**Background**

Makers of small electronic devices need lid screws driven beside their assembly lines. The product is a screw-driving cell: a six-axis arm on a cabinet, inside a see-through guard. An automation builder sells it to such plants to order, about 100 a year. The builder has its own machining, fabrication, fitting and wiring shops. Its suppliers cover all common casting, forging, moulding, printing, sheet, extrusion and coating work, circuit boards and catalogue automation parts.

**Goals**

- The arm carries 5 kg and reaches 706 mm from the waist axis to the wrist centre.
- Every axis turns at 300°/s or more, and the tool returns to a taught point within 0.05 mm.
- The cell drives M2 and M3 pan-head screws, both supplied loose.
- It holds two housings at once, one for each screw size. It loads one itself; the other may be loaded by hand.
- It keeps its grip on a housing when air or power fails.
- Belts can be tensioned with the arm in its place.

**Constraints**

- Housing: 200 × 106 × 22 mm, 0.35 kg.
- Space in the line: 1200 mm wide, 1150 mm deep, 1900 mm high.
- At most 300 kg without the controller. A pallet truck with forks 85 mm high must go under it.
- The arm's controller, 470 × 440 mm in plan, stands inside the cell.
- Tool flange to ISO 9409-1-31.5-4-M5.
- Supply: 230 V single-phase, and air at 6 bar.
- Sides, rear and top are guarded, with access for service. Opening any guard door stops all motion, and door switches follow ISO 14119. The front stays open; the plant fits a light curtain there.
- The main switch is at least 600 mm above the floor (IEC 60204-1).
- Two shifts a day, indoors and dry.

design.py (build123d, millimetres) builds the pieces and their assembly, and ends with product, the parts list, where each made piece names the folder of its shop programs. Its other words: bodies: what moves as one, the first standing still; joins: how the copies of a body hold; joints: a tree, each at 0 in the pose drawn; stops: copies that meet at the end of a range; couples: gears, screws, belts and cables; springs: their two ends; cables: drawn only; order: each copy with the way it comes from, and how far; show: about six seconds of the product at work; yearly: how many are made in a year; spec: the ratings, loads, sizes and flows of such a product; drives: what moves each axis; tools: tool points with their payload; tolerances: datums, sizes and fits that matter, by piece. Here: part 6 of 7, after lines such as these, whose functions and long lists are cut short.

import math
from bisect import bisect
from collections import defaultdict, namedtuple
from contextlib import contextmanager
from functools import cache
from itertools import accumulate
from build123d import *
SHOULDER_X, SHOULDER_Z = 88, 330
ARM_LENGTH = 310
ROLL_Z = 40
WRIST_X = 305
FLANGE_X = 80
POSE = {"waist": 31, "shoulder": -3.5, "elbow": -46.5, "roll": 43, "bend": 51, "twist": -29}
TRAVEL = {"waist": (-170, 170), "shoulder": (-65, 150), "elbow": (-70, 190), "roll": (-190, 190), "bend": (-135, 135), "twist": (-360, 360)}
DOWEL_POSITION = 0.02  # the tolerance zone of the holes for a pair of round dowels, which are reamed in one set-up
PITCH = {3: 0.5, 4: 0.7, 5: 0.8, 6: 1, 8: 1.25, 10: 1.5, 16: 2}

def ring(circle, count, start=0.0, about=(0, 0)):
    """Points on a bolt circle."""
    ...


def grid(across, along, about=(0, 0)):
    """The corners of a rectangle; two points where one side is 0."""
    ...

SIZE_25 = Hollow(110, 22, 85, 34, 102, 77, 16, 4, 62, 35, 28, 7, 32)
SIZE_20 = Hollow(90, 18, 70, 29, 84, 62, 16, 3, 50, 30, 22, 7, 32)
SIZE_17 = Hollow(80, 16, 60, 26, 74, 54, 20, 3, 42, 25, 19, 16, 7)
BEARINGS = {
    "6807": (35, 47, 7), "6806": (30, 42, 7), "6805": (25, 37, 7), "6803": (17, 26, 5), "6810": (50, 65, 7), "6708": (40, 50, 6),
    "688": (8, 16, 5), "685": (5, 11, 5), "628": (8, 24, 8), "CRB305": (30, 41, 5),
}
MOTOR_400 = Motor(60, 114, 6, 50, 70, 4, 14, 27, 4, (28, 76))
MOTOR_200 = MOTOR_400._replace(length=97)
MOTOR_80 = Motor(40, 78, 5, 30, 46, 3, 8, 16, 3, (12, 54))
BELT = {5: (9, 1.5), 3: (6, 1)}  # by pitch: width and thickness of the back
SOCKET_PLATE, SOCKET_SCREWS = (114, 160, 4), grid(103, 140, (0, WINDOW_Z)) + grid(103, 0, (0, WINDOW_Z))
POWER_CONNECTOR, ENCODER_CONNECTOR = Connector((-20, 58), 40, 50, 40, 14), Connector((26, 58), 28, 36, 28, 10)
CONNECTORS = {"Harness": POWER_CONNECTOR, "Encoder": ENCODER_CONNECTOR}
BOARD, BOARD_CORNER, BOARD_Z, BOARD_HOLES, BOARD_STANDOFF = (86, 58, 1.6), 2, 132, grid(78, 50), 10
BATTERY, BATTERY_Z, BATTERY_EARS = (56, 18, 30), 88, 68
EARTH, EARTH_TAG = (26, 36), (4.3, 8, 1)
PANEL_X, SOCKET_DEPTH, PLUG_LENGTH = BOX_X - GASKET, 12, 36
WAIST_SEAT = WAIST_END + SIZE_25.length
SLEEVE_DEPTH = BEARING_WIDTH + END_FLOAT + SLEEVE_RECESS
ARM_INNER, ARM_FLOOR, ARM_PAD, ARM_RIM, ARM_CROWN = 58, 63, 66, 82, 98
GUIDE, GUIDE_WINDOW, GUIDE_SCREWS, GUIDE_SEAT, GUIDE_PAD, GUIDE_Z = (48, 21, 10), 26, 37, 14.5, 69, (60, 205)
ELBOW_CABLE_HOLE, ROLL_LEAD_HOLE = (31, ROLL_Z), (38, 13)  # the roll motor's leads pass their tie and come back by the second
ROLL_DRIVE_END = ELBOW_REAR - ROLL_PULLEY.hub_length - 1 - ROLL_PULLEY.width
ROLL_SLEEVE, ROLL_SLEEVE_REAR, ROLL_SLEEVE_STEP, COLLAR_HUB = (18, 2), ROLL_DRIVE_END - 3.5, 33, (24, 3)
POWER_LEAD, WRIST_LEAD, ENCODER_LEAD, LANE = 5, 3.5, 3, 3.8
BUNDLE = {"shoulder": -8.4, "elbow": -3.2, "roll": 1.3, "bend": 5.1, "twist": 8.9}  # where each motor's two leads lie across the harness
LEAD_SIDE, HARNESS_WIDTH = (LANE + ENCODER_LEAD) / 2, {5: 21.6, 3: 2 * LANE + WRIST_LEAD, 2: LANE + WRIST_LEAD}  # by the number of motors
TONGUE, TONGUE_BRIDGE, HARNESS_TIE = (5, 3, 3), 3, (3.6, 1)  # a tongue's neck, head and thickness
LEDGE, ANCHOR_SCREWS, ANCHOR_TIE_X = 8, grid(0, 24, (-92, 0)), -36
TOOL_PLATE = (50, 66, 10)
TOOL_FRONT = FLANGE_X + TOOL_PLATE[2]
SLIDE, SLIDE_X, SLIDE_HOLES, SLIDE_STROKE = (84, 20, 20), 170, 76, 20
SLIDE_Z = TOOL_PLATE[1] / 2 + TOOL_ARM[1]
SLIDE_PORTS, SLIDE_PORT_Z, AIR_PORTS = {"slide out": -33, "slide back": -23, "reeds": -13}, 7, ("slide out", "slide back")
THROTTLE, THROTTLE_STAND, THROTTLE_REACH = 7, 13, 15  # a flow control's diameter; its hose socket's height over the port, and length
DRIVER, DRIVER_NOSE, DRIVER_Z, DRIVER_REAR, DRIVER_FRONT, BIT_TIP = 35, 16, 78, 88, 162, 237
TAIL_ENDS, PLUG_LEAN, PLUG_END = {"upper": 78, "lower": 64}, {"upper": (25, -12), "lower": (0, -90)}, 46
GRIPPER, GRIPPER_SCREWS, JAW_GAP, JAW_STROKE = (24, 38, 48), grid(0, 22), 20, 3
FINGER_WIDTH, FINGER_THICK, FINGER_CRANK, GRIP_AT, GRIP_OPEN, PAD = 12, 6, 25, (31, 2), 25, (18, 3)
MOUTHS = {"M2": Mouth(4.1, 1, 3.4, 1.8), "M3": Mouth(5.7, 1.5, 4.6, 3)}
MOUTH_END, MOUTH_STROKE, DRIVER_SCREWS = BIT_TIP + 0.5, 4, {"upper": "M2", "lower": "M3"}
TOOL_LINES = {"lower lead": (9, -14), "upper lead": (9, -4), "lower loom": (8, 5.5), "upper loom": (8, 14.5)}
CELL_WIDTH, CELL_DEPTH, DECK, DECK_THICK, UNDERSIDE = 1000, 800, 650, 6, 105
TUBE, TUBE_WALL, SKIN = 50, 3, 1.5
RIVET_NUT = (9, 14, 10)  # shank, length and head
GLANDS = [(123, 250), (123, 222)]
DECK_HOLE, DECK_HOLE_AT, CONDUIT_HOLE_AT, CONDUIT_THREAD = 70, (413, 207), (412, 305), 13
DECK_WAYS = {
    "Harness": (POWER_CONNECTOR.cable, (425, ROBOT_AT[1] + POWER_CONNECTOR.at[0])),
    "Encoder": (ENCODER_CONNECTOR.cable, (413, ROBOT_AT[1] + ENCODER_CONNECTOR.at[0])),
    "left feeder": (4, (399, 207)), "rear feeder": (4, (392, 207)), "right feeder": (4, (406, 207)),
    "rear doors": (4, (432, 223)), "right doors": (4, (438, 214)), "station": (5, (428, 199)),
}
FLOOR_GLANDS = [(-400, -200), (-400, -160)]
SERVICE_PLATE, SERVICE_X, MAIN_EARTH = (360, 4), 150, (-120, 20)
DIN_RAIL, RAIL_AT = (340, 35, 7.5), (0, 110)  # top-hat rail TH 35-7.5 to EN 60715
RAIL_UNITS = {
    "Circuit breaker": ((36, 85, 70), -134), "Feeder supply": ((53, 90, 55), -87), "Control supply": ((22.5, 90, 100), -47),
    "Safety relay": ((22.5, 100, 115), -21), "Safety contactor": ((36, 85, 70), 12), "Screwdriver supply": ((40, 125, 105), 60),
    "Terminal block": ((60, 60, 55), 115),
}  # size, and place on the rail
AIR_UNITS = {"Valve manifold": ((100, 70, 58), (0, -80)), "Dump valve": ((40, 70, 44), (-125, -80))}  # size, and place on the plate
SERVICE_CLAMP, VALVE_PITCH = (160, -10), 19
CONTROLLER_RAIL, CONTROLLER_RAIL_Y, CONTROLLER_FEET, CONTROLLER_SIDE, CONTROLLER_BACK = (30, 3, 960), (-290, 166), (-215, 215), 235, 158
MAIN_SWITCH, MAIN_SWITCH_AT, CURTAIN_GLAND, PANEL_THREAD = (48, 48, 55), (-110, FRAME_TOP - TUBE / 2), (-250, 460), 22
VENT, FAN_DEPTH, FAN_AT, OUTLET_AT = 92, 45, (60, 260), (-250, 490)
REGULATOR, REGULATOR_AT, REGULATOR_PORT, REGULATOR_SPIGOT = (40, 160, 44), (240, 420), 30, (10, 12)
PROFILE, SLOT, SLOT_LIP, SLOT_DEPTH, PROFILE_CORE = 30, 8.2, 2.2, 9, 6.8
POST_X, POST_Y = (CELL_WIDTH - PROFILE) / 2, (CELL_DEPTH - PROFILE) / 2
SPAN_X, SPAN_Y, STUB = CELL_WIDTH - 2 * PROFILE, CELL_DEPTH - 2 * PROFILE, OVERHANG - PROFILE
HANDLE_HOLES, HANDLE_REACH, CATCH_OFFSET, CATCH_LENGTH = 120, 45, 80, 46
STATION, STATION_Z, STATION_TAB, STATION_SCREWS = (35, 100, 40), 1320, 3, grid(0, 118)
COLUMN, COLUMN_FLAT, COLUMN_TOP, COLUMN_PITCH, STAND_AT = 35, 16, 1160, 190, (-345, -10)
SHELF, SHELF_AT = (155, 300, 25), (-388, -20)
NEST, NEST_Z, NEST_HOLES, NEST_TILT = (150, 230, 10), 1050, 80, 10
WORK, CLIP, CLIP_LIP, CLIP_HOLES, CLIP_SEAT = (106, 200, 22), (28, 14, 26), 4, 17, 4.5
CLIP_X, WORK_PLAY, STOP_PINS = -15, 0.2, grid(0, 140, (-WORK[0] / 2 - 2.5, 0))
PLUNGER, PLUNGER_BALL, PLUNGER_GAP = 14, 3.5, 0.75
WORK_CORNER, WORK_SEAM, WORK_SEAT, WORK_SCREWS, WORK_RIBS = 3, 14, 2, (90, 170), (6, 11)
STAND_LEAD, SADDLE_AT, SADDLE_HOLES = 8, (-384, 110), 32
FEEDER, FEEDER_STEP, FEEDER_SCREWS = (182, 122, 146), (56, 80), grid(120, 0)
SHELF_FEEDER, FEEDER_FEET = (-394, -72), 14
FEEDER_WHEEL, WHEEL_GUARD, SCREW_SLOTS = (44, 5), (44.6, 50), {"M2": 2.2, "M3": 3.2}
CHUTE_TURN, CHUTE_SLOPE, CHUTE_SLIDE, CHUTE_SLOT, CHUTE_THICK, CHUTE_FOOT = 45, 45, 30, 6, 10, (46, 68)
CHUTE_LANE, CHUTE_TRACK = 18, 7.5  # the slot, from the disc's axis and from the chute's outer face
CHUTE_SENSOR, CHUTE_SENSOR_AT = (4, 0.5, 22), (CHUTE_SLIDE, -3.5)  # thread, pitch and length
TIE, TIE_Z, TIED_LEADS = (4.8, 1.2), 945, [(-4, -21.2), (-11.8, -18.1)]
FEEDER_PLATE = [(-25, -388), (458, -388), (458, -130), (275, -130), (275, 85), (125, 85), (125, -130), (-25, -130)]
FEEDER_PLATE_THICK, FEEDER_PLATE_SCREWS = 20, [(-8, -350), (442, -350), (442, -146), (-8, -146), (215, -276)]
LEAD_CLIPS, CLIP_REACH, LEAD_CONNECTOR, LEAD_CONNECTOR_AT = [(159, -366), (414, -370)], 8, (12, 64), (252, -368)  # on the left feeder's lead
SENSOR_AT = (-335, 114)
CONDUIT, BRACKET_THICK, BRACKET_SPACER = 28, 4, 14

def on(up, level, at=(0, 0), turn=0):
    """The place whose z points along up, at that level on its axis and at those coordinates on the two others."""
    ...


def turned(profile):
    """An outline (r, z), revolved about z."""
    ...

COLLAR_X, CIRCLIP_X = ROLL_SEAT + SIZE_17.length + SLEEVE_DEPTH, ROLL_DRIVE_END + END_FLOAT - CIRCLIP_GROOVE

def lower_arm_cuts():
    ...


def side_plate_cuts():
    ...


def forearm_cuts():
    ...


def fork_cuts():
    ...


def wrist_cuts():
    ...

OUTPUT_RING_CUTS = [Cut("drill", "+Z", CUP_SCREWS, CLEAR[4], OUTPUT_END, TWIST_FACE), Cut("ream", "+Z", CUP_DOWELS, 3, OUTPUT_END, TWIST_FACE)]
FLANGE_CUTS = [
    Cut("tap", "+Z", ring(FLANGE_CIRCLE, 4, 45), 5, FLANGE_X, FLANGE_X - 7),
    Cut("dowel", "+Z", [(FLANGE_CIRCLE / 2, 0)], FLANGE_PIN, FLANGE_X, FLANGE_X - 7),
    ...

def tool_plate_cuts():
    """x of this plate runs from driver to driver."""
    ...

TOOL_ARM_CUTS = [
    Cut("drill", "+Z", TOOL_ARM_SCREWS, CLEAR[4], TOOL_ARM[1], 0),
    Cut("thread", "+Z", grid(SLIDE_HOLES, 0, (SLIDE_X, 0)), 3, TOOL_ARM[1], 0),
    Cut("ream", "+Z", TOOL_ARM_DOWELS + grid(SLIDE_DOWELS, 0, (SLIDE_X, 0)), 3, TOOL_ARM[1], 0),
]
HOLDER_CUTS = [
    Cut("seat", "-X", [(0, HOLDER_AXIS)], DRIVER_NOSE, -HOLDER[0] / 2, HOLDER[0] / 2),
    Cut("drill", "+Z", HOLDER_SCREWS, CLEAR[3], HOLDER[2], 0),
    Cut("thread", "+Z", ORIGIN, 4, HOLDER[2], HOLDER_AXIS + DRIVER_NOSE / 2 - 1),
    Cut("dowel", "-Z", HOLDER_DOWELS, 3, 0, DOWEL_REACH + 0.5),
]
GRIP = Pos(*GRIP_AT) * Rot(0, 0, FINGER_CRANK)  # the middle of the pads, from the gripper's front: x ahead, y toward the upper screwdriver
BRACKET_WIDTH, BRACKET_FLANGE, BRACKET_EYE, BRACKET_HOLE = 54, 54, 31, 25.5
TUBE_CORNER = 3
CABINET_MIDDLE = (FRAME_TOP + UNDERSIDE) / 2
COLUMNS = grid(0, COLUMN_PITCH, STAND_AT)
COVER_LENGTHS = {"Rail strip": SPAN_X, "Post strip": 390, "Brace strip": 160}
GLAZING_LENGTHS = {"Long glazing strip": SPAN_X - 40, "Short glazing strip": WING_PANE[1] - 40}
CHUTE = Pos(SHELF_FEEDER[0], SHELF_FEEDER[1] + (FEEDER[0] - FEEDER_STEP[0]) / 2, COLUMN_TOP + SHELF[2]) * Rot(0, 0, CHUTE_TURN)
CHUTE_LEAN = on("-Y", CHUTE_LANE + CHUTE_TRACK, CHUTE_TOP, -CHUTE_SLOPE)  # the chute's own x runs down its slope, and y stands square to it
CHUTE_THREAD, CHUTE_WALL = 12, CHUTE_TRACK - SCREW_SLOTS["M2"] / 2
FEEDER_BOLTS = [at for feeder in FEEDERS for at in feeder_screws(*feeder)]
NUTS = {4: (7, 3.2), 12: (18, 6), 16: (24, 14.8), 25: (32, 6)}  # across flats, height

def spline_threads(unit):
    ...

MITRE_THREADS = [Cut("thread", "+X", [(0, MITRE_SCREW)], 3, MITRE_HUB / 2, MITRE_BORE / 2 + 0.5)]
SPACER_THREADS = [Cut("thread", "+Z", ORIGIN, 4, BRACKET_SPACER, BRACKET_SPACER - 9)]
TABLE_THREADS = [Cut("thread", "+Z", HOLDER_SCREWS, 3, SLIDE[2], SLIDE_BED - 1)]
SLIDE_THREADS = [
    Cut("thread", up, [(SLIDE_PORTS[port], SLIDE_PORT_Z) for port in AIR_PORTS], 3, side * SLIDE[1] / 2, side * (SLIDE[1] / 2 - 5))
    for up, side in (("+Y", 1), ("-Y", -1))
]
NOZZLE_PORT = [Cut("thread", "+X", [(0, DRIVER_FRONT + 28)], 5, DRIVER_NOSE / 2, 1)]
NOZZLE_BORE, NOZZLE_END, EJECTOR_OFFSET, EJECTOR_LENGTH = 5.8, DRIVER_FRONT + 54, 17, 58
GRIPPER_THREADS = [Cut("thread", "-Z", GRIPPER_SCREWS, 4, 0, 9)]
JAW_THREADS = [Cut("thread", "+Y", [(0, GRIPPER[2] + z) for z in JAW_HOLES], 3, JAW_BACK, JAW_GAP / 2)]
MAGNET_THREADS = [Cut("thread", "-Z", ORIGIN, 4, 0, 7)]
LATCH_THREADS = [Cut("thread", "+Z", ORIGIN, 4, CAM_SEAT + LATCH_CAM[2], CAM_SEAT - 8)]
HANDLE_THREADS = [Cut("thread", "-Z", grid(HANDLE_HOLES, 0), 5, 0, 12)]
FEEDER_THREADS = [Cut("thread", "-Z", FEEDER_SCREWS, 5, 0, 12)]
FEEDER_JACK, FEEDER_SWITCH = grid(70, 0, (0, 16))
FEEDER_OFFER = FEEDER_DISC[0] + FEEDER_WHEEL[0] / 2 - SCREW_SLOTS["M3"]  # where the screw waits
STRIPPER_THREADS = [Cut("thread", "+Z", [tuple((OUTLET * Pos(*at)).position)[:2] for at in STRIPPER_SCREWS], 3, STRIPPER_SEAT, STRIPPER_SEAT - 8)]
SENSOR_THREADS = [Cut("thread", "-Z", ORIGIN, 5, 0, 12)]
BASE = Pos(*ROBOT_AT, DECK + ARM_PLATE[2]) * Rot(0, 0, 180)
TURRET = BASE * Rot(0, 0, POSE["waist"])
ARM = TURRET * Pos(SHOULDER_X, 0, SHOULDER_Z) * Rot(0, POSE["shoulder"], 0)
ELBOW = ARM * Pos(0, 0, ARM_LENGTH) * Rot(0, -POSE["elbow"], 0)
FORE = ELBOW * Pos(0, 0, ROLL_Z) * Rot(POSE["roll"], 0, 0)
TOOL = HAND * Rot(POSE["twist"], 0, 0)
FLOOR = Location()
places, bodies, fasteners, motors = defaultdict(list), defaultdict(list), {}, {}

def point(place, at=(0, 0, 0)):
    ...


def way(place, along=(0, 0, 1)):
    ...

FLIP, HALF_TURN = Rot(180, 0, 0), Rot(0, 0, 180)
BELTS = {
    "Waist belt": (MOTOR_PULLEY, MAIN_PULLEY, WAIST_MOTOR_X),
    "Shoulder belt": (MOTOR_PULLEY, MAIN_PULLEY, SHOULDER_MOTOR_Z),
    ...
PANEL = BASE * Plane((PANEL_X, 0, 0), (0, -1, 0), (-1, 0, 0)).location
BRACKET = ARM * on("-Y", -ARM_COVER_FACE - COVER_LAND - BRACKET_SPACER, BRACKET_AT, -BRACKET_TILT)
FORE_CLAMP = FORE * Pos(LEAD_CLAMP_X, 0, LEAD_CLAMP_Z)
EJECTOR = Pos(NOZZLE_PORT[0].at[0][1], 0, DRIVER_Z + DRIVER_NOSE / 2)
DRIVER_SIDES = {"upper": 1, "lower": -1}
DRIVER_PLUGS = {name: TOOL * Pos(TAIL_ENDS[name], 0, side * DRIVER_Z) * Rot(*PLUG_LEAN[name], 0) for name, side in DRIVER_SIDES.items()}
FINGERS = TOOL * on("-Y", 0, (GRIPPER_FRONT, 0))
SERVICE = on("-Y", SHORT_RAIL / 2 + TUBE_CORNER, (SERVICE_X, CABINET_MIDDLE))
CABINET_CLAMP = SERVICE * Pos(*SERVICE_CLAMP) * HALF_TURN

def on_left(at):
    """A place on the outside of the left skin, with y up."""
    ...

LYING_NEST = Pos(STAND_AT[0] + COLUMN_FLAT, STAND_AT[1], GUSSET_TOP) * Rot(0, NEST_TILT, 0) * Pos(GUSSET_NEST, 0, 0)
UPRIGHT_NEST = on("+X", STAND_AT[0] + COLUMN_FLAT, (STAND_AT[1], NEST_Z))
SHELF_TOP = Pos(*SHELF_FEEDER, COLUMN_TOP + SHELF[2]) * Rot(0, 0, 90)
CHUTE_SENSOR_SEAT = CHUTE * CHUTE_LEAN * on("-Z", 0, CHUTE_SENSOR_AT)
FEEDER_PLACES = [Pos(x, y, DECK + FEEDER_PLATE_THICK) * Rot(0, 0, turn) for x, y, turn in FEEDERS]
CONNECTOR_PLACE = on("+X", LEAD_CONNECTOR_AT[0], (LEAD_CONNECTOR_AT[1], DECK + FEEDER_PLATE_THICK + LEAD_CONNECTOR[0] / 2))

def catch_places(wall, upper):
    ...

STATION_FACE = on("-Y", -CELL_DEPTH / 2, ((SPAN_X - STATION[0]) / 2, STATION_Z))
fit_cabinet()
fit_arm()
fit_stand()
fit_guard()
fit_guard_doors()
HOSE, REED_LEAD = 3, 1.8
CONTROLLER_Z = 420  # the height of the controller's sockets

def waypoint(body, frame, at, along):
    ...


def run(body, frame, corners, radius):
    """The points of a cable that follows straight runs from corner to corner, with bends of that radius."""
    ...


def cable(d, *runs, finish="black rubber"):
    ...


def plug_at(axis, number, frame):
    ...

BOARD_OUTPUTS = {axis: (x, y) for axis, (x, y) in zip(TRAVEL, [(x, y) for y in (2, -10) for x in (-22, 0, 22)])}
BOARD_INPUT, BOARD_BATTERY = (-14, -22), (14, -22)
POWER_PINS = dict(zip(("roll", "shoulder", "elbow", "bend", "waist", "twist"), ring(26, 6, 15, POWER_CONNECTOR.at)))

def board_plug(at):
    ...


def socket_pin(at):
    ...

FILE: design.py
def motor_lead(axis, number):
    """Lead 0 carries power and brake from the power socket, lead 1 the encoder from the board."""
    d = ENCODER_LEAD if number else POWER_LEAD if motors[axis][1].square > 50 else WRIST_LEAD
    bend, finish = max(11, 3.1 * d), "grey rubber" if number else "black rubber"
    x, y, z = board_plug(BOARD_OUTPUTS[axis]) if number else socket_pin(POWER_PINS[axis])
    if axis == "waist":
        (px, py, pz), down = plug_at(axis, number, BASE), -52 if number else -80
        corners = [(x, y, z), (down, y, z), (down + 10, 3 * py, 14), (10, 3 * py, 14), (px, py, 14), (px, py, pz)]
        return cable(d, run("cell", BASE, corners, bend), finish=finish)
    a, b = BUNDLE[axis], (number - 0.5) * max(LANE, d + 0.3)
    down, low = (-61 if number else -70) - a / 2, LEDGE + TONGUE[2] + HARNESS_WIDTH[5] / 2 - a
    neck = [(a, b, WAIST_SEAT + SLEEVE_DEPTH), (a, b, 258 - a / 2), (SHOULDER_X + a, b, SHOULDER_Z - b - 8)]
    runs = [
        run("cell", BASE, [(x, y, z), (down, y, z), (down, b, low), (a, b, low), (a, b, low + bend)], bend),
        run("turret", TURRET, [*neck, *((SHOULDER_X + a, out, SHOULDER_Z - b) for out in (24, 30))], bend),
    ]
    tray = ARM_RIM + b
    rise = [(a, 62, -b), (a, tray, -b)]
    if axis in ("shoulder", "elbow"):
        px, py, pz = plug_at(axis, number, ARM)
        return cable(d, *runs, run("lower arm", ARM, [*rise, (a, tray, pz - 30), (px, tray, pz), (px, py, pz)], bend), finish=finish)
    c = a - BUNDLE["bend"]
    runs.append(run("lower arm", ARM, [*rise, (a, tray, GUIDE_Z[1] + 10), (c, tray, ARM_LENGTH + b), (c, 62, ARM_LENGTH + b)], bend))
    lane, level = ELBOW_CABLE_HOLE[0] - c, ROLL_Z + b
    to_the_tie = [(c, 46, b), (c, lane, b), (b - 16, lane, level)]
    if axis == "roll":
        (px, py, pz), (back, low), loop = plug_at(axis, number, ELBOW), ROLL_LEAD_HOLE, ROLL_DRIVE_END - 12 - b
        to_the_motor = [(loop, lane, level), (loop, back, low - b), (px - 16, back + 4, low - b), (px, py + 12, pz), (px, py, pz)]
        return cable(d, *runs, run("elbow housing", ELBOW, to_the_tie + to_the_motor, bend), finish=finish)
    e = c - LANE / 2
    loop = ROLL_DRIVE_END - 18 + e
    runs.append(run("elbow housing", ELBOW, [*to_the_tie, (loop, lane, level), (loop, e, level), (ROLL_SLEEVE_REAR, e, level)], bend))
    px, py, pz = plug_at(axis, number, FORE)
    high, turn = math.copysign(32, pz), 110 - b * math.copysign(1, pz)
    runs.append(run("forearm", FORE, [(COLLAR_X, e, b), (turn, e, b), (turn, e, high), (px, py, high), (px, py, pz)], bend))
    return cable(d, *runs, finish=finish)


def base_leads():
    """The encoder socket and the battery pack to the board, the earth lead, and the two cables from the controller."""
    (x, y, z), (bx, by, bz) = board_plug(BOARD_INPUT), board_plug(BOARD_BATTERY)
    encoder, earth = socket_pin(ENCODER_CONNECTOR.at), socket_pin(POWER_CONNECTOR.at)
    tag = point(BASE.inverse() * PANEL, (*EARTH, -EARTH_TAG[2]))
    leads = [
        cable(6, run("cell", BASE, [encoder, (-66, *encoder[1:]), (-66, y, z), (x, y, z)], 19), finish="grey rubber"),
        cable(2.5, run("cell", BASE, [earth, (-86, *earth[1:]), (-86, *tag[1:]), tag], 8), finish="green rubber"),
    ]
    for pole, finish in ((by - 1, "red rubber"), (by + 1, "black rubber")):
        leads.append(
            cable(
                1.5,
                run("cell", BASE, [(PANEL_X + BATTERY[2], pole, BATTERY_Z), (-66, pole, BATTERY_Z), (-66, pole, bz), (bx, pole, bz)], 7),
                finish=finish
            )
        )
    for name, connector in CONNECTORS.items():
        (x, y, z), (d, hole) = point(PANEL, (*connector.at, SOCKET_PLATE[2] + PLUG_LENGTH)), DECK_WAYS[name]
        leads.append(laid(d, [(x, y, z), (*hole, z), (*hole, CONTROLLER_Z), (CONTROLLER_SIDE, y, CONTROLLER_Z)]))
    return leads


CONDUIT_EYE, CONDUIT_END = BRACKET * Pos(0, 0, BRACKET_EYE), 36
IN_CONDUIT = dict(zip(TOOL_LINES, grid(0, 9.1, (-3.9, 0))[::-1] + grid(0, 8.1, (4.7, 0))[::-1]))
IN_LOOM = dict(zip(("gripper", "slide out", "ejector", "slide back", "reeds"), ring(5, 5, -40)))
# Where each hose meets the manifold: valves from the middle, and height over the plate. Each loom serves one side of the gripper.
VALVE_PORTS = {"gripper": (0.2, 8), "slide out": (2, 13), "ejector": (1, 18), "slide back": (2, 23)}
# Service loops: a full turn beside the elbow housing, of which elbow and roll at their limits take 525, and a bow beside the forearm
ELBOW_LOOP = [((75, -138, 70), (0, -0.2, -1)), ((12, -150, -12), (-1, 0, 0)), ((-42, -135, 38), (0, 0.3, 1)), ((12, -88, 102), (1, 0.8, 0.1))]
LOOP_TURN, WRIST_LOOP, LOWER_LEAD_LOOP = 78, ((235, 0, 230), (1, -0.4, -0.3)), ((265, 0, 210), (1, -0.1, -0.1))
LOOM_END, TOOL_BEND = TOOL_FRONT + 5, 28
PLUG_BOWS = {"upper": (-80, 130), "lower": (-113, 86)}  # a lead bows away from the arm at its plug: toward which side, and how far


def trunk(line):
    """From the conduit to the wrist: a service loop for elbow and roll, the clamp on the forearm, and a second loop for bend and twist."""
    (d, across), loops = TOOL_LINES[line], FORE * Rot(LOOP_TURN, 0, 0)
    crest, heading = LOWER_LEAD_LOOP if line == "lower lead" else WRIST_LOOP
    lane, dip = Vector(0, 1.3 * across, 0), [(-50, 30), (-24, 0), (24, 0), (50, 22)]
    return [
        *run("lower arm", CONDUIT_EYE, [(x, *IN_CONDUIT[line]) for x in (-CONDUIT_END, 10)], 0),
        *(waypoint("elbow housing", ELBOW, lane + at, along) for at, along in ELBOW_LOOP),
        *run("forearm", FORE_CLAMP, [(x, across, d / 2 + z) for x, z in dip], TOOL_BEND),
        waypoint("forearm", loops, lane + crest, heading),
    ]


def tool_leads():
    """The conduit between its two fittings, and the leads, looms and hoses that leave it for the tool."""
    arch = [
        waypoint("lower arm", CONDUIT_EYE, (-CONDUIT_END, 0, 0), (-1, 0, 0)),
        waypoint("cell", FLOOR, (240, 325, 1508), (1, 0.2, 0)),
        waypoint("cell", FLOOR, (410, 335, 1280), (0.1, 0, -1)),
    ]
    drop = run("cell", FLOOR, [(*CONDUIT_HOLE_AT, DECK + z) for z in (100, CONDUIT_END - BRACKET_THICK)], 0)
    leads = [cable(CONDUIT, arch, drop, finish="black plastic")]
    for name, side in DRIVER_SIDES.items():
        carriage, (lead, _), (loom, _) = f"{name} driver", TOOL_LINES[f"{name} lead"], TOOL_LINES[f"{name} loom"]
        toward, turn = PLUG_BOWS[name]
        bow = DRIVER_PLUGS[name] * Rot(0, 0, toward) * Pos(TOOL_BEND, 0, PLUG_END)
        plug = [waypoint(carriage, bow * Rot(0, share * turn, 0), (-TOOL_BEND, 0, 0), (0, 0, -1)) for share in (1, 0.5, 0)]
        y, z = -(TOOL_PLATE[0] + loom) / 2, loom / 2 + 0.1
        saddle = run("flange", TOOL, [(FLANGE_X - 26, y - 30, side * z), (FLANGE_X - 24, y, side * z), (LOOM_END, y, side * z)], TOOL_BEND)
        leads += [cable(lead, trunk(f"{name} lead"), plug), cable(loom, trunk(f"{name} loom"), saddle)]
        (ex, _, ez), level = point(EJECTOR, (-EJECTOR_LENGTH, 0, EJECTOR_OFFSET)), SLIDE_Z + SLIDE_PORT_Z
        for branch, (dy, dz) in IN_LOOM.items():
            v, w = y + dy, z + dz
            if branch == "gripper":
                corners = [(125, v, w), (125, -GRIPPER[0] / 2, w)]
            elif branch == "ejector":
                corners = [(106, v, w), (106, v - 3, 30), (108, v - 12, DRIVER_Z), (108, v, ez), (108, 0, ez), (ex, 0, ez)]
            elif branch in AIR_PORTS:
                x, out, mouth = SLIDE_X + SLIDE_PORTS[branch], -SLIDE[1] / 2 - THROTTLE_STAND, level - THROTTLE_REACH
                corners = [(x, v, w), (x, out, mouth - 8), (x, out, mouth)]
            else:
                x = SLIDE_X + SLIDE_PORTS[branch]
                corners = [(x, v, w), (x, v, level), (x, -SLIDE[1] / 2, level)]
            marks = run("flange", TOOL, [(a, b, side * c) for a, b, c in [(LOOM_END, v, w), *corners]], 10)
            if branch == "ejector":  # its upper bow rides with the screwdriver
                marks[5:] = [[carriage, *mark[1:]] for mark in marks[5:]]
            leads.append(cable(REED_LEAD, marks) if branch == "reeds" else cable(HOSE, marks, finish="white plastic"))
    return leads


def terminal(name, along, side, out=30):
    """Where a lead enters a unit on the rail, from above (1) or below (-1)."""
    size, x = RAIL_UNITS[name]
    return point(SERVICE * Pos(*RAIL_AT), (x + along, side * size[1] / 2, DIN_RAIL[2] + out))


def from_above(name, along, front, high):
    x, y, z = terminal(name, along, 1)
    return [(x, front, high), (x, y, high), (x, y, z)]


def from_below(name, along, low):
    x, y, z = terminal(name, along, -1)
    return [(x, y, low), (x, y, z)]


def laid(d, corners, finish="black rubber"):
    """A cable that is laid in the cell, with the least bends that it bears."""
    return cable(d, run("cell", FLOOR, corners, 3.1 * d), finish=finish)


def deck_leads():
    """The leads of the feeders and of the stand."""
    def from_jack(place):
        return [point(place, (out - FEEDER[0] / 2, *FEEDER_JACK)) for out in (4, -16)]

    lying, (left, rear, right), edge = DECK + FEEDER_PLATE_THICK + 3, map(from_jack, FEEDER_PLACES), FEEDER_PLATE[1][0]
    first, second = ([(x + along, y - CLIP_REACH, lying) for along in (-20, 25)] for x, y in LEAD_CLIPS)
    plug, socket = ([point(CONNECTOR_PLACE, (0, 0, start + z)) for z in (0, 15)] for start in (-15, LEAD_CONNECTOR[1]))
    leads = [laid(DECK_WAYS["left feeder"][0], [*left, (30, -382, lying), *first, *plug])]
    ways = {
        "left feeder": [*socket, *second, (edge + 3, -350, lying), (edge + 3, -315, DECK + 15), (edge + 3, -115, DECK + 15), (399, -25, lying)],
        "rear feeder": [*rear, (392, 95, lying)],
        "right feeder": [*right, (edge + 8, right[1][1], DECK + 9), (edge + 8, -130, DECK + 9), (406, -20, lying)],
    }
    for name, corners in ways.items():
        d, hole = DECK_WAYS[name]
        lane = hole[0] - DECK_WAYS["rear feeder"][1][0]
        leads.append(laid(d, [*corners, (*hole, lying), (*hole, 580 - lane), *from_above("Terminal block", 18 - lane, hole[1], 580 - lane)]))
    tail = [point(CHUTE_SENSOR_SEAT, (0, 0, CHUTE_SENSOR[2] + 0.1 - CHUTE_WALL + out)) for out in (0, 12)]
    x, (_, y, z) = SHELF_FEEDER[0] - 34, tail[1]
    leads.append(laid(2.5, [*tail, (x, y, z), (x, SHELF_FEEDER[1] + FEEDER[0] / 2, z)]))
    (cx, cy), under = COLUMNS[1], COLUMN_TOP - STAND_LEAD / 2
    sensor = (SENSOR_AT[0], SENSOR_AT[1] + 16, COLUMN_TOP + SHELF[2] + 50)
    jack = point(SHELF_TOP, (4 - FEEDER[0] / 2, FEEDER_JACK[0], FEEDER_JACK[1] + FEEDER_FEET))
    starts = [sensor, (sensor[0], 162, sensor[2])], [jack, *((*at, jack[2]) for at in ((jack[0], -185), (-461, -185), (-461, 162)))]
    ends = [(-CONTROLLER_SIDE, FLOOR_GLANDS[0][1], CONTROLLER_Z)], from_above("Terminal block", -15, FLOOR_GLANDS[1][1], 555)
    for k, (start, end, (gx, gy), (dx, dy)) in enumerate(zip(starts, ends, FLOOR_GLANDS, TIED_LEADS)):
        x, y, lane, held = cx + dx, cy + dy, 9 * k, SADDLE_AT[0] + (0.5 - k) * (STAND_LEAD + 0.2)
        down = [
            (held, 162, under), (held, cy - 38, under), (x, y, under - 150), (x, y, DECK + 130), (-420 - lane, -30, DECK + 6),
            (-430 - lane, -330, DECK + 16)
        ]
        edge = [
            (-452 - lane, -424 + lane, DECK + 16), (-497, -420 + lane, DECK - 30), (-508 - lane, -402, DECK - 120),
            (-507 - lane, -300, 300), (-507 - lane, gy, 60)
        ]
        leads.append(laid(STAND_LEAD, [*start, *down, *edge, (gx, gy, 60), (gx, gy, end[0][2]), *end]))
    return leads


def stop_leads():
    """The door switches in series along the sills, and the control station, to the safety relay; and from that to the dump valve."""
    def ends(wall):
        return [point(place, (side * CATCH_LENGTH / 2, 7, 0)) for place in catch_places(wall, False) for side in (1, -1)]

    def dropped(end, toward):
        """From a catch's end down to the deck, inside the sill."""
        x, y, z = end
        inward = Vector(-math.copysign(3, x), 0) if toward[1] else Vector(0, -3)
        ramp = [Vector(x, y, level) + inward + Vector(toward) * out for out, level in ((35, z), (75, DECK + 2))]
        return [Vector(end), Vector(end) + Vector(toward) * 12, *ramp]

    left, rear, right = ends("left")[::-1], ends("rear")[::-1], ends("right")
    leads = [laid(4, wall[1:3], "light grey rubber") for wall in (left, rear, right)]
    x, y, z = SPAN_X / 2 - 3, SPAN_Y / 2 - 3, DECK + 2
    leads.append(laid(4, [*dropped(left[3], (0, 1)), (-x, y, z), *dropped(rear[0], (-1, 0))[::-1]], "light grey rubber"))
    sx, sy, sz = point(STATION_FACE, (0, -STATION[1] / 2, -STATION[2] / 2))
    slot, beside = (SPAN_X / 2 + SLOT_DEPTH / 2, -POST_Y), x - 5.5
    down_the_post = [(sx, sy, sz), (sx, sy, sz - 15), (beside, -POST_Y, sz - 50), (*slot, sz - 85), (*slot, DECK + 90), (beside, -POST_Y, DECK + 50)]
    for name, start, along, high in (
        ("rear doors", [*dropped(rear[3], (1, 0)), (x, y, z), (x, 270, z)], 6, 587),
        ("right doors", dropped(right[3], (0, 1)), 1, 587),
        ("station", [*down_the_post, (beside, -POST_Y, z + 0.5), (beside, 140, z + 0.5)], -6, 580),
    ):
        d, (hx, hy) = DECK_WAYS[name]
        over = DECK + 4 * d
        down = [(tuple(start[-1])[0], hy, over), (hx, hy, over), (hx, hy, high), *from_above("Safety relay", along, hy, high)]
        leads.append(laid(d, [*start, *down], "light grey rubber"))
    (_, height, _), (u, v) = AIR_UNITS["Dump valve"]
    x, y, z = point(SERVICE, (u - 10, v + height / 2, DIN_RAIL[2] + 30))
    return leads + [laid(4, [(x, y, z), (x, y, 375), *from_below("Safety relay", 0, 375)], "grey rubber")]


# From unit to unit on the rail: the lead's diameter, its two ends, how far above or below the rail it runs, and how far out if it crosses others.
JUMPERS = [
    (6, ("Safety contactor", 9), ("Feeder supply", 10), 70, 19), (6, ("Circuit breaker", 0), ("Control supply", 0), 78),
    (6, ("Circuit breaker", -12), ("Safety contactor", -9), 86), (6, ("Safety contactor", 9), ("Screwdriver supply", 0), 86),
    (4, ("Control supply", -6), ("Safety relay", -6), -66), (4, ("Safety relay", 6), ("Safety contactor", 0), -66),
    (4, ("Feeder supply", 0), ("Terminal block", -20), -76),
]


def service_leads():
    """Mains from its gland by the main switch to the rail, the leads on the rail, the fan's, and those to the controller."""
    def incoming(k):
        (y, z), x = GLANDS[k], 560 - 10 * k
        return [(x, 480, 3), (x, 420, 3), (x + 30, y + 90, z - 70), (555, y, z)]

    line, load = (point(on_left(MAIN_SWITCH_AT), (side * 8, -side * 15, TUBE_CORNER - TUBE - MAIN_SWITCH[2])) for side in (1, -1))
    earth, (y, z), breaker = point(SERVICE, (*MAIN_EARTH, EARTH_TAG[2])), (270, 205), from_below("Circuit breaker", 0, 410)
    mains = [*incoming(0), (400, *GLANDS[0]), (400, y, z), (-350, y, z), (-350, line[1], z), (-350, *line[1:]), line]
    pendant = [*incoming(1), (360, *GLANDS[1]), *((x, GLANDS[1][0], CONTROLLER_Z) for x in (360, CONTROLLER_SIDE))]
    fan, supply = point(on_left(FAN_AT), (-38, 38, -FAN_DEPTH)), from_below("Control supply", 5, 400)
    leads = [
        *(cable(6, run("cell", FLOOR, corners, 35)) for corners in (mains, pendant)),
        laid(2.5, [(earth[0], y, z), (earth[0], y, earth[2]), earth], "green rubber"),
        laid(6, [load, (-330, *load[1:]), (-330, breaker[0][1], load[2]), (-330, *breaker[0][1:]), *breaker]),
        laid(6, [(breaker[0][0] - 10, 250, CONTROLLER_Z), *from_above("Circuit breaker", -10, 250, 560)]),
        laid(4, [fan, (-420, *fan[1:]), (-420, 220, supply[0][2]), (supply[0][0], 220, supply[0][2]), *supply], "grey rubber"),
    ]
    for d, one, other, reach, *out in JUMPERS:
        start, end = (terminal(*unit, math.copysign(1, reach), *(out or [8])) for unit in (one, other))
        leads.append(laid(d, [start, *((*at[:2], CABINET_MIDDLE + RAIL_AT[1] + reach) for at in (start, end)), end]))
    valves, (vx, vy) = AIR_UNITS["Valve manifold"]
    units = [RAIL_UNITS[name] for name in ("Safety relay", "Screwdriver supply", "Terminal block")]
    signals = [(RAIL_AT[0] + x, RAIL_AT[1], DIN_RAIL[2] + size[2] - 4) for size, x in units]
    for u, v, front in [(vx + 8, vy, valves[2]), *signals]:
        leads.append(cable(5, run("cell", SERVICE, [(u, v, front), (u, v, SERVICE.position.Y - CONTROLLER_BACK)], 0), finish="grey rubber"))
    return leads


def air_and_tool_lines():
    """Air to the regulator and on to the valves; and the tool's four lines from the conduit, through their clamp, to supply and valves."""
    (valves, (vx, vy)), (dump, (dx, _)) = AIR_UNITS.values()
    inlet, outlet = (point(on_left(REGULATOR_AT), (x, REGULATOR_PORT, z)) for x, z in ((-REGULATOR[0] / 2, REGULATOR[2] / 2), (0, -REGULATOR_SPIGOT[1])))
    before, after, supply = (point(SERVICE, (at, vy, dump[2] / 2)) for at in (dx - dump[0] / 2, dx + dump[0] / 2, vx - valves[0] / 2))
    hoses = [
        [(-535, 480, 3), (-535, 310, 3), (inlet[0], 310, inlet[2]), inlet], [outlet, (-445, *outlet[1:]), (-445, *before[1:]), before], [after, supply]
    ]
    leads = [laid(6, corners, "black plastic") for corners in hoses]
    for line, (d, across) in TOOL_LINES.items():
        x, y = (a + b for a, b in zip(CONDUIT_HOLE_AT, IN_CONDUIT[line]))
        entry, exit_ = (point(CABINET_CLAMP, (along, across, d / 2)) for along in (-25, 25))
        corners, upper = [(x, y, DECK + CONDUIT_END - BRACKET_THICK), (x, y, entry[2]), entry, exit_], "upper" in line
        if "lead" in line:
            leads.append(laid(d, [*corners, *from_below("Screwdriver supply", -10 if upper else 10, entry[2])]))
            continue
        leads.append(laid(d, corners))
        starts = {branch: Vector(exit_) + (0, v, w) for branch, (v, w) in IN_LOOM.items()}
        for branch, (valve, height) in VALVE_PORTS.items():
            start, (px, py, pz) = starts[branch], point(SERVICE, (vx + (valve if upper else -valve) * VALVE_PITCH, vy + valves[1] / 2, height))
            leads.append(laid(HOSE, [start, start - (30, 0, 0), (start.X - 70, py, start.Z), (px, py, start.Z), (px, py, pz)], "white plastic"))
        leads.append(laid(REED_LEAD, [starts["reeds"] - move for move in ((0, 0, 0), (12, 0, 0), (12, 250, 0))]))
    return leads


cables = [
    *(motor_lead(axis, number) for axis in TRAVEL for number in (0, 1)), *base_leads(), *tool_leads(), *deck_leads(), *stop_leads(),
    *service_leads(), *air_and_tool_lines()
]


# ================================================================ Parts list
WHITE, BARE, STEEL, BLACK = "#e9e8e3 paint", "aluminium", "steel", "black plastic"


def made(material, finish, *names, **more):
    return {name: {"folder": name.lower().replace(" ", "_"), "material": material, "finish": finish, **more} for name in names}


def threads(cuts):
    """The tapped holes of a bought part."""
    return [
        {"male": False, "d": cut.size, "pitch": PITCH[cut.size], "from": point(on(cut.up, cut.top, at)), "to": point(on(cut.up, cut.floor, at))}
        for cut in cuts for at in cut.at
    ]


def stud(d, pitch, start, end, male=True):
    return [{"male": male, "d": d, "pitch": pitch, "from": [0, 0, start], "to": [0, 0, end]}]


def bought(name, material, finish, grams, tapped=None, **more):
    return {"bought": name, "material": material, "finish": finish, "grams": grams, **({"threads": tapped} if tapped else {}), **more}


def motor_parts(watts, motor, torque, grams):
    name = f"AC servo motor {watts} W 200 V, {motor.square} mm flange, {torque} N m, 6000 rpm, with 24 V brake and absolute encoder"
    looks = (("stator", "steel", "black paint"), ("rotor", "steel", STEEL), ("brake", "steel", "dark grey paint"), ("encoder", "PBT-GF30", BLACK))
    return {f"Motor {watts} W {part}": bought(name, material, finish, mass) for (part, material, finish), mass in zip(looks, grams)}


def hollow_parts(size, unit, ratio, grams):
    name = f"strain wave reducer size {size}, {ratio}:1, hollow shaft, with crossed roller bearing (SHG-{size}-{ratio}-2SH type)"
    race, spline, ring_gear, generator = grams
    return {
        f"Reducer {size} outer race": bought(name, "steel", "blackened steel", race),
        f"Reducer {size} oil seal": bought(name, "rubber NBR", "black rubber", 5),
        f"Reducer {size} flexspline": bought(name, "steel", STEEL, spline),
        f"Reducer {size} circular spline": bought(name, "steel", STEEL, ring_gear, threads(spline_threads(unit))),
        f"Reducer {size} wave generator": bought(name, "steel", STEEL, generator),
    }


SET_GRAMS = {"circular spline": 42, "flexspline": 16, "wave generator": 42}


def set_parts(axis, ratio, mean, peak):
    name = f"strain wave reducer size 14, {ratio}:1, component set for {mean} N m mean and {peak} N m peak (CSG-14-{ratio}-2A type)"
    return {f"{axis} reducer {part}": bought(name, "steel", STEEL, grams) for part, grams in SET_GRAMS.items()}


def bearing_parts(name, grams=None):
    sizes = " x ".join(map(str, BEARINGS[name]))
    unit = f"sealed ball bearing {name} C3, {sizes}"
    return {
        f"Bearing {name} {side} ring": bought(unit, "steel", STEEL, round(share * grams, 1)) if grams else {"bought": f"BEARING {name}"}
        for side, share in (("outer", 0.7), ("inner", 0.3))
    }


def connector_parts(name, rating, grams):
    thread = CONNECTORS[name].thread
    socket, plug = (f"keyed circular {kind}, M{thread}, {rating}" for kind in ("flange socket with gasket", "cable plug with coupling nut"))
    return {
        f"{name} socket": bought(socket, "aluminium", "dark grey paint", grams[0], stud(thread, 1, 16, 7)),
        f"{name} plug": bought(plug, "aluminium", "dark grey paint", grams[1], stud(thread, 1, 7, 16, False)),
    }


def belt_part(driver, driven, centres):
    length = round((2 * centres + (driver.teeth + driven.teeth) * driver.pitch / 2) / driver.pitch) * driver.pitch
    return bought(
        f"timing belt HTD {length}-{driver.pitch}M-{BELT[driver.pitch][0]}", "rubber CR", "black rubber", round(length * driver.pitch / 150)
    )


SLIDE_NAME = "guided double-acting pneumatic cylinder with slide table and two reed contacts, bore 10, rod 4, stroke 20, 5 bar"
GRIPPER_NAME = "parallel gripper with double-acting pneumatic cylinder and grip retention (shuts with 20 N a jaw without air), bore 16, stroke 6, 5 bar"
DRIVER_NAME = "electric screwdriver 30 V 45 W with brushless motor, torque clutch, cord grip, and sprung vacuum mouthpiece and bit for M2 or M3"
HINGE_NAME, LATCH_NAME = "profile hinge 60 x 53, nylon", "snap-in quarter-turn cabinet handle 118 x 30, with key lock and detent"
FEEDER_NAME, SHELF_FEEDER_NAME = (f"rotary screw feeder 15 V 15 W with ready output, {size}" for size in ("M3", "M2, for a chute and its sensor"))
PLUNGER_NAME = "ball spring plunger M6 x 14, stroke 1, 15 N, with locking patch"
STATION_NAME = "control station 24 V for profiles: latching 30 mm emergency stop button with two break contacts, and reset button"
pieces = {
    **made("aluminium A356", WHITE, "Base", "Turret", "Lower arm", "Side plate", "Arm cover", "Elbow housing", "Forearm", "Wrist fork"),
    **made("PA12", WHITE, "Elbow cap", "Forearm cover"),
    **made("PA12", "white plastic", "Harness guide", "Lead clamp", "Waist sleeve", "Sleeve collar", "Harness bush"),
    **made("acetal (POM)", "#a39a8c plastic", "Nest clamp", "Plunger clamp"),
    **made("rubber NBR", "light grey rubber", "Arm gasket", "Socket gasket"),
    **made("rubber NBR", "black rubber", "Finger pad"),
    **made("foam", "light grey rubber", "Elbow gasket", "Forearm gasket"),
    **made("aluminium 6061-T6", WHITE, "Wrist body", "Wrist nose", "Nose cap"),
    **made(
        "aluminium 6061-T6", BARE, "Trunnion", "Wrist trunnion", "Roll tube", "Motor pulley", "Main pulley", "Elbow pulley", "Roll pulley",
        "Wrist pulley", "Bend cover", "Roll sleeve"
    ),
    **made("alloy steel 42CrMo4", STEEL, "Tool flange", "Output ring", "Bend journal", "Cross shaft", "Bend shaft", "Twist shaft"),
    **made("mild steel S235", "zinc steel", "Large motor plate", "Small motor plate", "Arm plate", "Harness anchor"),
    **made("mild steel S235", "dark grey paint", "Socket plate"),
    **made("stainless steel 304", "stainless steel", "Conduit bracket", "Bearing plate", "Screw stripper"),
    **made("FR4", "green plastic", "Encoder board"),
    **made(
        "aluminium 6061-T6", BARE, "Tool plate", "Tool arm", "Driver holder", "Gripper plate", "Upper finger", "Lower finger", "Shelf",
        "Screw chute", "Nest plate", "Gusset", "Feeder plate"
    ),
    **made("mild steel S235", WHITE, "Leg", "Long rail", "Short rail", "Arm bearer", "Bearer boss", "Foot plate", "Door stop", "Service plate"),
    **made("mild steel S235", WHITE, "Switch rail", "Door post", "Door lip", "Controller rail"),
    **made("steel DC01", WHITE, "Left skin", "Right skin", "Rear skin", "Cabinet floor", "Left door", "Right door"),
    **made("mild steel S235", "nickel", "Deck"),
    **made("steel C45", "chrome", "Column", "Column socket"),
    **made(
        "aluminium 6063-T6", BARE, "Front post", "Rear post", "Hood post", "Side sill", "Rear sill", "Cross rail", "Top rail", "Stub rail",
        "Brace"
    ),
    **made("aluminium 6063-T6", BARE, "Hinge stile", "Handle stile", "Side door rail", "Rear door rail", "Side mid rail", "Rear mid rail"),
    **made("PC", "clear", "Side door pane", "Rear door pane", "Hood pane", "Wing pane", "Roof pane"),

    **made("PVC", BLACK, *COVER_LENGTHS),
    **made("rubber EPDM", "black rubber", *GLAZING_LENGTHS),
    **motor_parts(400, MOTOR_400, 1.27, (780, 300, 320, 100)),
    **motor_parts(200, MOTOR_200, 0.64, (560, 220, 320, 100)),
    **motor_parts(80, MOTOR_80, 0.25, (240, 70, 130, 40)),
    **hollow_parts(25, SIZE_25, 80, (470, 140, 500, 330)),
    **hollow_parts(20, SIZE_20, 80, (260, 90, 310, 230)),
    **hollow_parts(17, SIZE_17, 50, (200, 70, 220, 140)),
    **set_parts("Bend", 80, 14, 30),
    **set_parts("Twist", 50, 9, 23),
    **bearing_parts("6807", 29), **bearing_parts("6806", 25), **bearing_parts("6810", 52),
    **bearing_parts("6805"), **bearing_parts("6803", 7), **bearing_parts("688"), **bearing_parts("685"),
    **bearing_parts("6708", 22), **bearing_parts("628", 17),
    **{f"Bearing CRB305 {side} ring": bought("slim crossed roller bearing 30 x 41 x 5", "steel", STEEL, 10) for side in ("outer", "inner")},
    **{name: belt_part(*sizes) for name, sizes in BELTS.items()},
    "Mitre gear": bought("mitre gear, module 1, 20 teeth, bore 6 with keyway, hardened", "steel", "blackened steel", 19, threads(MITRE_THREADS)),
    "Spacer ring": bought("spacer ring 8 x 10.5 x 3", "steel", STEEL, 1),
    "Short spacer ring": bought("spacer ring 8 x 10.5 x 1.5", "steel", STEEL, 0.4),
    "Gear shim": bought("shim ring DIN 988 6 x 12 x 0.5", "steel", STEEL, 0.3),
    "Trunnion shim": bought("shim ring 25 x 28 x 0.4", "steel", STEEL, 0.4),
    "Wrist key": bought("parallel key DIN 6885 A 2 x 2 x 8", "steel", STEEL, 0.24),
    "Bearing keeper": bought("large washer ISO 7093 M3", "steel", "zinc steel", 0.35),
    "Foot washer": {"bought": "ISO7089 M10"},
    "Motor key": bought("parallel key DIN 6885 A 5 x 5 x 20", "steel", STEEL, 3.7),
    "Reducer key": bought("low parallel key DIN 6885-3 A 5 x 3 x 18", "steel", STEEL, 2),
    "Roll lip seal": bought("shaft seal 35 x 42 x 4", "rubber NBR", "black rubber", 3),
    "Bend lip seal": bought("shaft seal 48 x 55 x 4", "rubber NBR", "black rubber", 4),
    "Twist lip seal": bought("low-friction shaft seal 35 x 42 x 4", "rubber NBR", "black rubber", 3),
    **connector_parts("Harness", "37 pins, 500 V 13 A", (110, 170)),
    **connector_parts("Encoder", "19 pins, 60 V 5 A", (55, 90)),
    "Battery pack": bought("lithium battery pack 3.6 V 5 Ah, two cells, with protection and holder", "ABS", "blue plastic", 50),
    "Earth tag": bought("serrated ring terminal M4 for the earth lead", "copper", "tin", 0.3),
    "Board standoff": {"bought": f"STANDOFF M3x{BOARD_STANDOFF}"},
    "Hex spacer": bought("hexagon spacer M4 x 14, male and female", "steel", "zinc steel", 5, threads(SPACER_THREADS) + stud(4, PITCH[4], 0, -12)),
    "Conduit gland": bought("conduit fitting M25 x 1.5 for 28 mm conduit", "PA6", BLACK, 20, stud(25, 1.5, 0, -CONDUIT_THREAD)),
    "Conduit nut": bought("gland lock nut M25 x 1.5", "PA6", BLACK, 4, stud(25, 1.5, 0, NUTS[25][1], False)),
    "Air slide body": bought(SLIDE_NAME, "aluminium", BARE, 85, threads(SLIDE_THREADS)),
    "Air slide table": bought(SLIDE_NAME, "steel", STEEL, 30, threads(TABLE_THREADS)),
    "Flow control": bought("one-way flow control, meter-out, on M3 swivel elbow for 3 mm hose, 7 bar", "brass", STEEL, 4, stud(3, PITCH[3], 0, -3)),
    "Gripper body": bought(GRIPPER_NAME, "aluminium", BARE, 95, threads(GRIPPER_THREADS)),
    "Gripper jaw": bought(GRIPPER_NAME, "steel", STEEL, 14, threads(JAW_THREADS)),
    "Screwdriver body": bought(DRIVER_NAME, "ABS", "#2b3f9e plastic", 190),
    "Screwdriver nose": bought(DRIVER_NAME, "steel", STEEL, 60, threads(NOZZLE_PORT)),
    **{f"{name.capitalize()} screwdriver tail": bought(DRIVER_NAME, "PVC", BLACK, 3) for name in TAIL_ENDS},
    "Screwdriver plug": bought(DRIVER_NAME, "zinc", "chrome", 20),
    "Screwdriver bit": bought(DRIVER_NAME, "steel", STEEL, 15),
    "Screwdriver bit M2": bought(DRIVER_NAME, "steel", STEEL, 15),
    **{f"Mouthpiece {size}": bought(DRIVER_NAME, "steel", STEEL, 8) for size in MOUTHS},
    "Mouthpiece spring": bought(DRIVER_NAME, "spring steel", STEEL, 0.26),
    "Vacuum ejector": bought("in-line vacuum ejector, nozzle 0.5, on M5 swivel elbow, 5 bar", "aluminium", BARE, 14, stud(5, PITCH[5], 0, -4)),
    "Screw feeder": bought(FEEDER_NAME, "steel", "black paint", 2900, threads(FEEDER_THREADS)),
    "Feeder lid": bought(FEEDER_NAME, "PC", "grey plastic", 20),
    "Feeder disc": bought(FEEDER_NAME, "steel", STEEL, 55),
    "Feeder lamp": bought(FEEDER_NAME, "PC", "red plastic", 0.25),
    "Feeder case screw": bought(FEEDER_NAME, "steel", "zinc steel", 0.25),
    "Feeder switch": bought(FEEDER_NAME, "PA6", BLACK, 1),
    "Feeder display": bought(FEEDER_NAME, "PC", "#7f94c8 plastic", 10),
    "Shelf feeder": bought(SHELF_FEEDER_NAME, "steel", "#c9c4b2 paint", 2800, threads(FEEDER_THREADS + STRIPPER_THREADS)),
    "Shelf feeder back": bought(SHELF_FEEDER_NAME, "steel", "black paint", 140),
    "Shelf feeder disc": bought(SHELF_FEEDER_NAME, "steel", STEEL, 55),
    "Shelf feeder lid": bought(SHELF_FEEDER_NAME, "PC", "dark grey plastic", 20),
    "Shelf feeder lamp": bought(SHELF_FEEDER_NAME, "PC", "red plastic", 0.25),
    "Shelf feeder switch": bought(SHELF_FEEDER_NAME, "PA6", BLACK, 1),
    "Shelf feeder screw": bought(SHELF_FEEDER_NAME, "steel", "zinc steel", 0.25),
    "Feeder mount": bought("damping base for screw feeder", "PA6", BLACK, 150),
    "Chute sensor": bought(
        "inductive sensor M4 x 0.5, 10 to 30 V, with lock nut", "stainless steel", "stainless steel", 2, stud(*CHUTE_SENSOR[:2], 0, 0.1 - CHUTE_WALL)
    ),
    "Lead clip": bought("P-clip for a 4 mm lead, M4", "steel", "zinc steel", 1.2),
    "Lead connector": bought("in-line plug and socket, four poles, 30 V 3 A", "PA6", "red plastic", 8),
    "Screw sensor": bought("photoelectric sensor 24 V on stem, which looks for the screw on the bit", "ABS", BLACK, 70, threads(SENSOR_THREADS)),
    "Spring plunger": bought(PLUNGER_NAME, "steel", "blackened steel", 2.5, stud(6, PITCH[6], PLUNGER + PLUNGER_GAP, PLUNGER_GAP)),
    "Plunger ball": bought(PLUNGER_NAME, "steel", STEEL, 0.18),
    "Cable saddle": bought("strain relief saddle for two 8 mm leads", "PA6", BLACK, 1.3),
    "Cable tie": bought("cable tie 4.8 x 200", "PA6", BLACK, 1),
    **{
        f"{kind} harness tie": bought(f"cable tie 3.6 x 140, {kind.lower()} harness", "PA6", BLACK, 0.4)
        for kind in ("Base", "Shoulder", "Arm", "Elbow", "Forearm")
    },
    "Circlip": bought("retaining clip DIN 471 17 x 1", "spring steel", "blackened steel", 0.8, flexible=True),
    "Workpiece": bought("electronics housing that is being screwed together", "aluminium", "#8f8f8c paint", 350, prop=True),
    "Levelling foot": bought("levelling foot M16 x 100, plate 100", "steel", "zinc steel", 900, stud(16, PITCH[16], UNDERSIDE + 25, 30)),
    "Foot nut": {"bought": "ISO4032 M16"},
    "Cable gland": {"bought": "GLAND M12", "finish": BLACK},
    "Gland nut": {"bought": "ISO4035 M12x1.5"},
    "Floor gland": {"bought": "GLAND M16", "finish": BLACK},
    "Floor gland nut": {"bought": "ISO4035 M16x1.5"},
    "DIN rail": bought("top-hat rail 35 x 7.5, 340 long", "steel", "zinc steel", 120),
    "Main switch": bought(
        "two-pole load break switch 230 V 20 A, centre mounting with 50 mm extension, finger-safe", "PA6 V0", "dark grey plastic", 130,
        stud(PANEL_THREAD, 1.5, 8, 0)
    ),
    "Main switch handle": bought("padlockable rotary handle with front plate 48 x 48", "PA6", "red plastic", 40, stud(PANEL_THREAD, 1.5, 0, 9, False)),
    "Control station": bought(STATION_NAME, "PA6", "yellow plastic", 110),
    "Stop button": bought(STATION_NAME, "PA6", "red plastic", 40),
    "Reset button": bought(STATION_NAME, "PA6", "blue plastic", 25),
    "Filter fan": bought("snap-in filter fan 24 V 3 W, 50 m3/h, for a 92 mm cut-out", "ABS", "light grey plastic", 210),
    "Outlet filter": bought("snap-in outlet filter for a 92 mm cut-out", "ABS", "light grey plastic", 80),
    "Circuit breaker": bought("two-pole circuit breaker 230 V 6 A, with 30 mA earth leakage trip", "PA6 V0", "light grey plastic", 200),
    "Feeder supply": bought("power supply 230 V to 15 V 60 W, fused, for top-hat rail", "PC V0", "dark grey plastic", 190),
    "Control supply": bought("power supply 230 V to 24 V 24 W, fused, for top-hat rail", "PC V0", "dark grey plastic", 190),
    "Safety relay": bought("safety relay 24 V, four two-channel inputs, monitored reset, three outputs, for top-hat rail", "PA6 V0", "yellow plastic", 200),
    "Safety contactor": bought("twin contactor 230 V 6 A with 24 V coils and mirror contacts, for top-hat rail", "PA6 V0", "light grey plastic", 260),
    "Screwdriver supply": bought(
        "screwdriver power pack 230 V to 30 V 120 W, fused, with two switched outputs and their torque-reached signals, for top-hat rail",
        "PC V0", "dark grey plastic", 600
    ),
    "Terminal block": bought("terminal block, twelve ways, for top-hat rail", "PA6 V0", "grey plastic", 130),
    "Valve manifold": bought("manifold with three 5/2 and two 3/2 solenoid valves 24 V 1 W and silencer", "aluminium", BARE, 480),
    "Dump valve": bought("3/2 solenoid valve 24 V 2 W with silencer, which vents when it has no current", "aluminium", BARE, 240),
    "Filter regulator": bought("filter regulator with lockable shut-off and vent valve, set to 5 bar", "aluminium", "light grey paint", 260),
    "Nut M4": {"bought": "ISO4032 M4"},
    "Washer M4": {"bought": "ISO7089 M4"},
    "Deck grommet": bought("split snap-in multiple cable grommet for a 70 mm hole, eight cables, IP54", "rubber EPDM", "black rubber", 45),
    "Door magnet": bought("deep pot magnet 13 x 20, M4, 12 N", "steel", "zinc steel", 19, threads(MAGNET_THREADS)),
    "Pivot bush": bought("flanged bronze bush 6 x 8 x 6, flange 12 x 2", "phosphor bronze", "brass", 2.2),
    "Rivet nut": bought(
        "knurled blind rivet nut M6 with small countersunk head", "steel", "zinc steel", 4, stud(6, PITCH[6], -6, -RIVET_NUT[1], False),
        set=True
    ),
    "End cap": bought("end cap for 30 mm profile, with ribbed peg", "PA6-GF30", BLACK, 4),
    "Flush latch": bought(LATCH_NAME, "ABS", "chrome", 60),
    "Latch handle": bought(LATCH_NAME, "zinc", "chrome", 65, threads(LATCH_THREADS)),
    "Latch cam": bought("cam 33 long for a 7 mm square", "steel", "zinc steel", 15),
    "Slot nut": bought("T-slot nut M5, slot 8", "steel", "zinc steel", 6, stud(5, PITCH[5], -0.5, -7, False)),
    "Hinge frame leaf": bought(HINGE_NAME, "PA6-GF30", BLACK, 22),
    "Hinge door leaf": bought(HINGE_NAME, "PA6-GF30", BLACK, 14),
    "Bow handle": bought("bow handle, holes 120, M5", "PA6-GF30", BLACK, 50, threads(HANDLE_THREADS)),
    "Magnet catch": bought("magnet door catch for 30 mm profile, 20 N", "ABS", "white plastic", 18),
    "Catch striker": bought("screw-on steel plate for a magnet catch", "steel", "zinc steel", 11),
    "Interlock catch": bought("magnet door catch for 30 mm profile, 20 N, with coded two-channel safety switch 24 V", "ABS", "white plastic", 25),
    "Coded striker": bought("screw-on steel plate with coded tag, for an interlock catch", "steel", "zinc steel", 11),
    "Security screw": bought("tamper-resistant button screw M4 x 8, with locking patch", "steel", "zinc steel", 1.2, stud(4, PITCH[4], 0, -8)),
    "Diamond pin": bought("diamond locating pin, hardened, shank 8 r6 x 6, head 7.96 x 18", "steel", STEEL, 6),
    **{f"Dowel {size}": {"bought": f"ISO2338 {size}"} for size in ("3x8", "3x12", "4x10", "5x12", "8x24")},
    **fasteners,
}


def dowel_positions(cuts):
    return [
        {"at": point(on(cut.up, (cut.top + cut.floor) / 2, at)), "d": cut.size, "position": DOWEL_POSITION}
        for cut in cuts if cut.kind in ("dowel", "ream") and len(cut.at) > 1 for at in cut.at
    ]


DOWELLED = {
    "Lower arm": lower_arm_cuts(), "Side plate": side_plate_cuts(), "Forearm": forearm_cuts(), "Wrist fork": fork_cuts(),
    "Wrist body": wrist_cuts(), "Output ring": OUTPUT_RING_CUTS, "Tool flange": FLANGE_CUTS, "Tool plate": tool_plate_cuts(),
    "Tool arm": TOOL_ARM_CUTS, "Driver holder": HOLDER_CUTS,
}


def dowel(d, length):
    return turned([(0, 0), (d / 2, 0, 0.3), (d / 2, length, 0.3), (0, length)])


def placed(name, piece):
    return [place * piece for place in places[name]]


def taught(*angles):
    """A taught position: the angles of the six axes, as moves from the working pose."""
    return {axis: round(angle - POSE[axis], 2) for axis, angle in zip(POSE, angles)}


def reaching(tool):
    """The position that brings the tool's frame to that place."""
    x, y, z = (BASE.inverse() * tool).position
    out, up, forearm = math.hypot(x, y) - SHOULDER_X, z - SHOULDER_Z, math.hypot(WRIST_X, ROLL_Z)
    span = math.hypot(out, up)
    lean = math.atan2(out, up) - math.acos((ARM_LENGTH ** 2 + span ** 2 - forearm ** 2) / (2 * ARM_LENGTH * span))
    rise = math.atan2(up - ARM_LENGTH * math.cos(lean), out - ARM_LENGTH * math.sin(lean)) - math.atan2(ROLL_Z, WRIST_X)
    waist, shoulder, elbow = map(math.degrees, (math.atan2(y, x), lean, lean + rise))
    wrist = (BASE * Rot(0, 0, waist) * Rot(0, shoulder - elbow, 0)).inverse() * tool
    x, y, z = way(wrist, (1, 0, 0))
    roll, bend = math.degrees(math.atan(-y / z)), math.copysign(math.degrees(math.acos(x)), z)
    _, y, z = way((Rot(roll, 0, 0) * Rot(0, -bend, 0)).inverse() * wrist, (0, 1, 0))
    return taught(waist, shoulder, elbow, roll, bend, math.degrees(math.atan2(z, y)))


def aimed(name, place, back=0):
    """A screwdriver points down that place's z, and reaches it when its slide is run out; or it stands so much further back."""
    return reaching(place * Rot(0, 90, 0) * Pos(-MOUTH_END - SLIDE_STROKE - back, 0, -DRIVER_SIDES[name] * DRIVER_Z))


def along_nest(out):
    """The gripper in line with the lying nest, so far back from its hold on the seated housing."""
    pads = LYING_NEST * Pos((WORK[0] - PAD[0]) / 2 - 1 + out, -WORK_PLAY, NEST[2] + WORK[2] / 2) * HALF_TURN * Rot(90, 0, 0)
    return reaching(pads * (FINGERS * GRIP).inverse() * TOOL)


# Wherever the wrist is bent down, the tool is turned so that the screwdrivers' plugs and leads pass on either side of the forearm.
LID_SCREW = Pos(WORK_SCREWS[0] / 2, -WORK_PLAY, NEST[2] + WORK[2] - WORK_SEAT)
SCREW_PLACES = {"lower": LYING_NEST * LID_SCREW * Rot(0, 0, -45), "upper": UPRIGHT_NEST * LID_SCREW}
PICK_PLACES = {
    "lower": FEEDER_PLACES[1] * Pos(FEEDER_OFFER, 0, FEEDER_STEP[1] + FEEDER_WHEEL[1]) * Rot(0, 0, 95),
    "upper": CHUTE * CHUTE_LEAN * on("+Y", 0, (CHUTE_SLIDE, CHUTE_TRACK), -120),
}
BEFORE_STAND, BEFORE_LYING, MID_DECK = taught(33, -15, -50, 45, 40, -55), taught(66, 38, -54, 55, 80, 10), taught(65, -8, -35, 10, -20, -88)
BELOW_SHELF, BEFORE_CHUTE = taught(25, -15, -20, 15, -35, -92), taught(2, 12, 42, 31, -84, -100)
JAWS_SHUT, JAWS_OPEN = ({"lower jaw": at, "upper jaw": at} for at in (-1.7, 0))
DRAW = range(0, 81, 20)


def moves(seconds, *targets, **more):
    return [{"move": target, "seconds": seconds, **more} for target in targets]


def fetch_screw(name):
    """The slide brings the mouthpiece over the screw's head, and draws it back with the screw."""
    strokes = ({f"{name} slide": at} for at in (SLIDE_STROKE, 0))
    return [*moves(0.2, aimed(name, PICK_PLACES[name], 0.3)), *moves(0.1, *strokes, steady=True)]


def drive_screw(name):
    """The slide feeds the turning bit; the mouthpiece lands on the lid and gives way while the head sinks in."""
    landed = {f"{name} slide": SLIDE_STROKE - WORK_SEAT, f"{name} mouthpiece": 0}
    seated = {f"{name} slide": SLIDE_STROKE, f"{name} mouthpiece": -WORK_SEAT, f"{name} bit": 1080}
    strokes = landed | {f"{name} bit": 540}, seated, landed, {f"{name} slide": 0}
    return [*moves(0.2, aimed(name, SCREW_PLACES[name], 0.1)), *moves(0.1, *strokes, steady=True)]


# One cycle: an M3 screw from the deck goes into the lying housing, and an M2 from the chute into the upright one. The gripper then draws the
# lying housing clear of its clamps, where it can be lifted away, and seats it again.
OVER_FEEDER, BEFORE_UPRIGHT = aimed("lower", PICK_PLACES["lower"], 90), aimed("upper", SCREW_PLACES["upper"], 60)
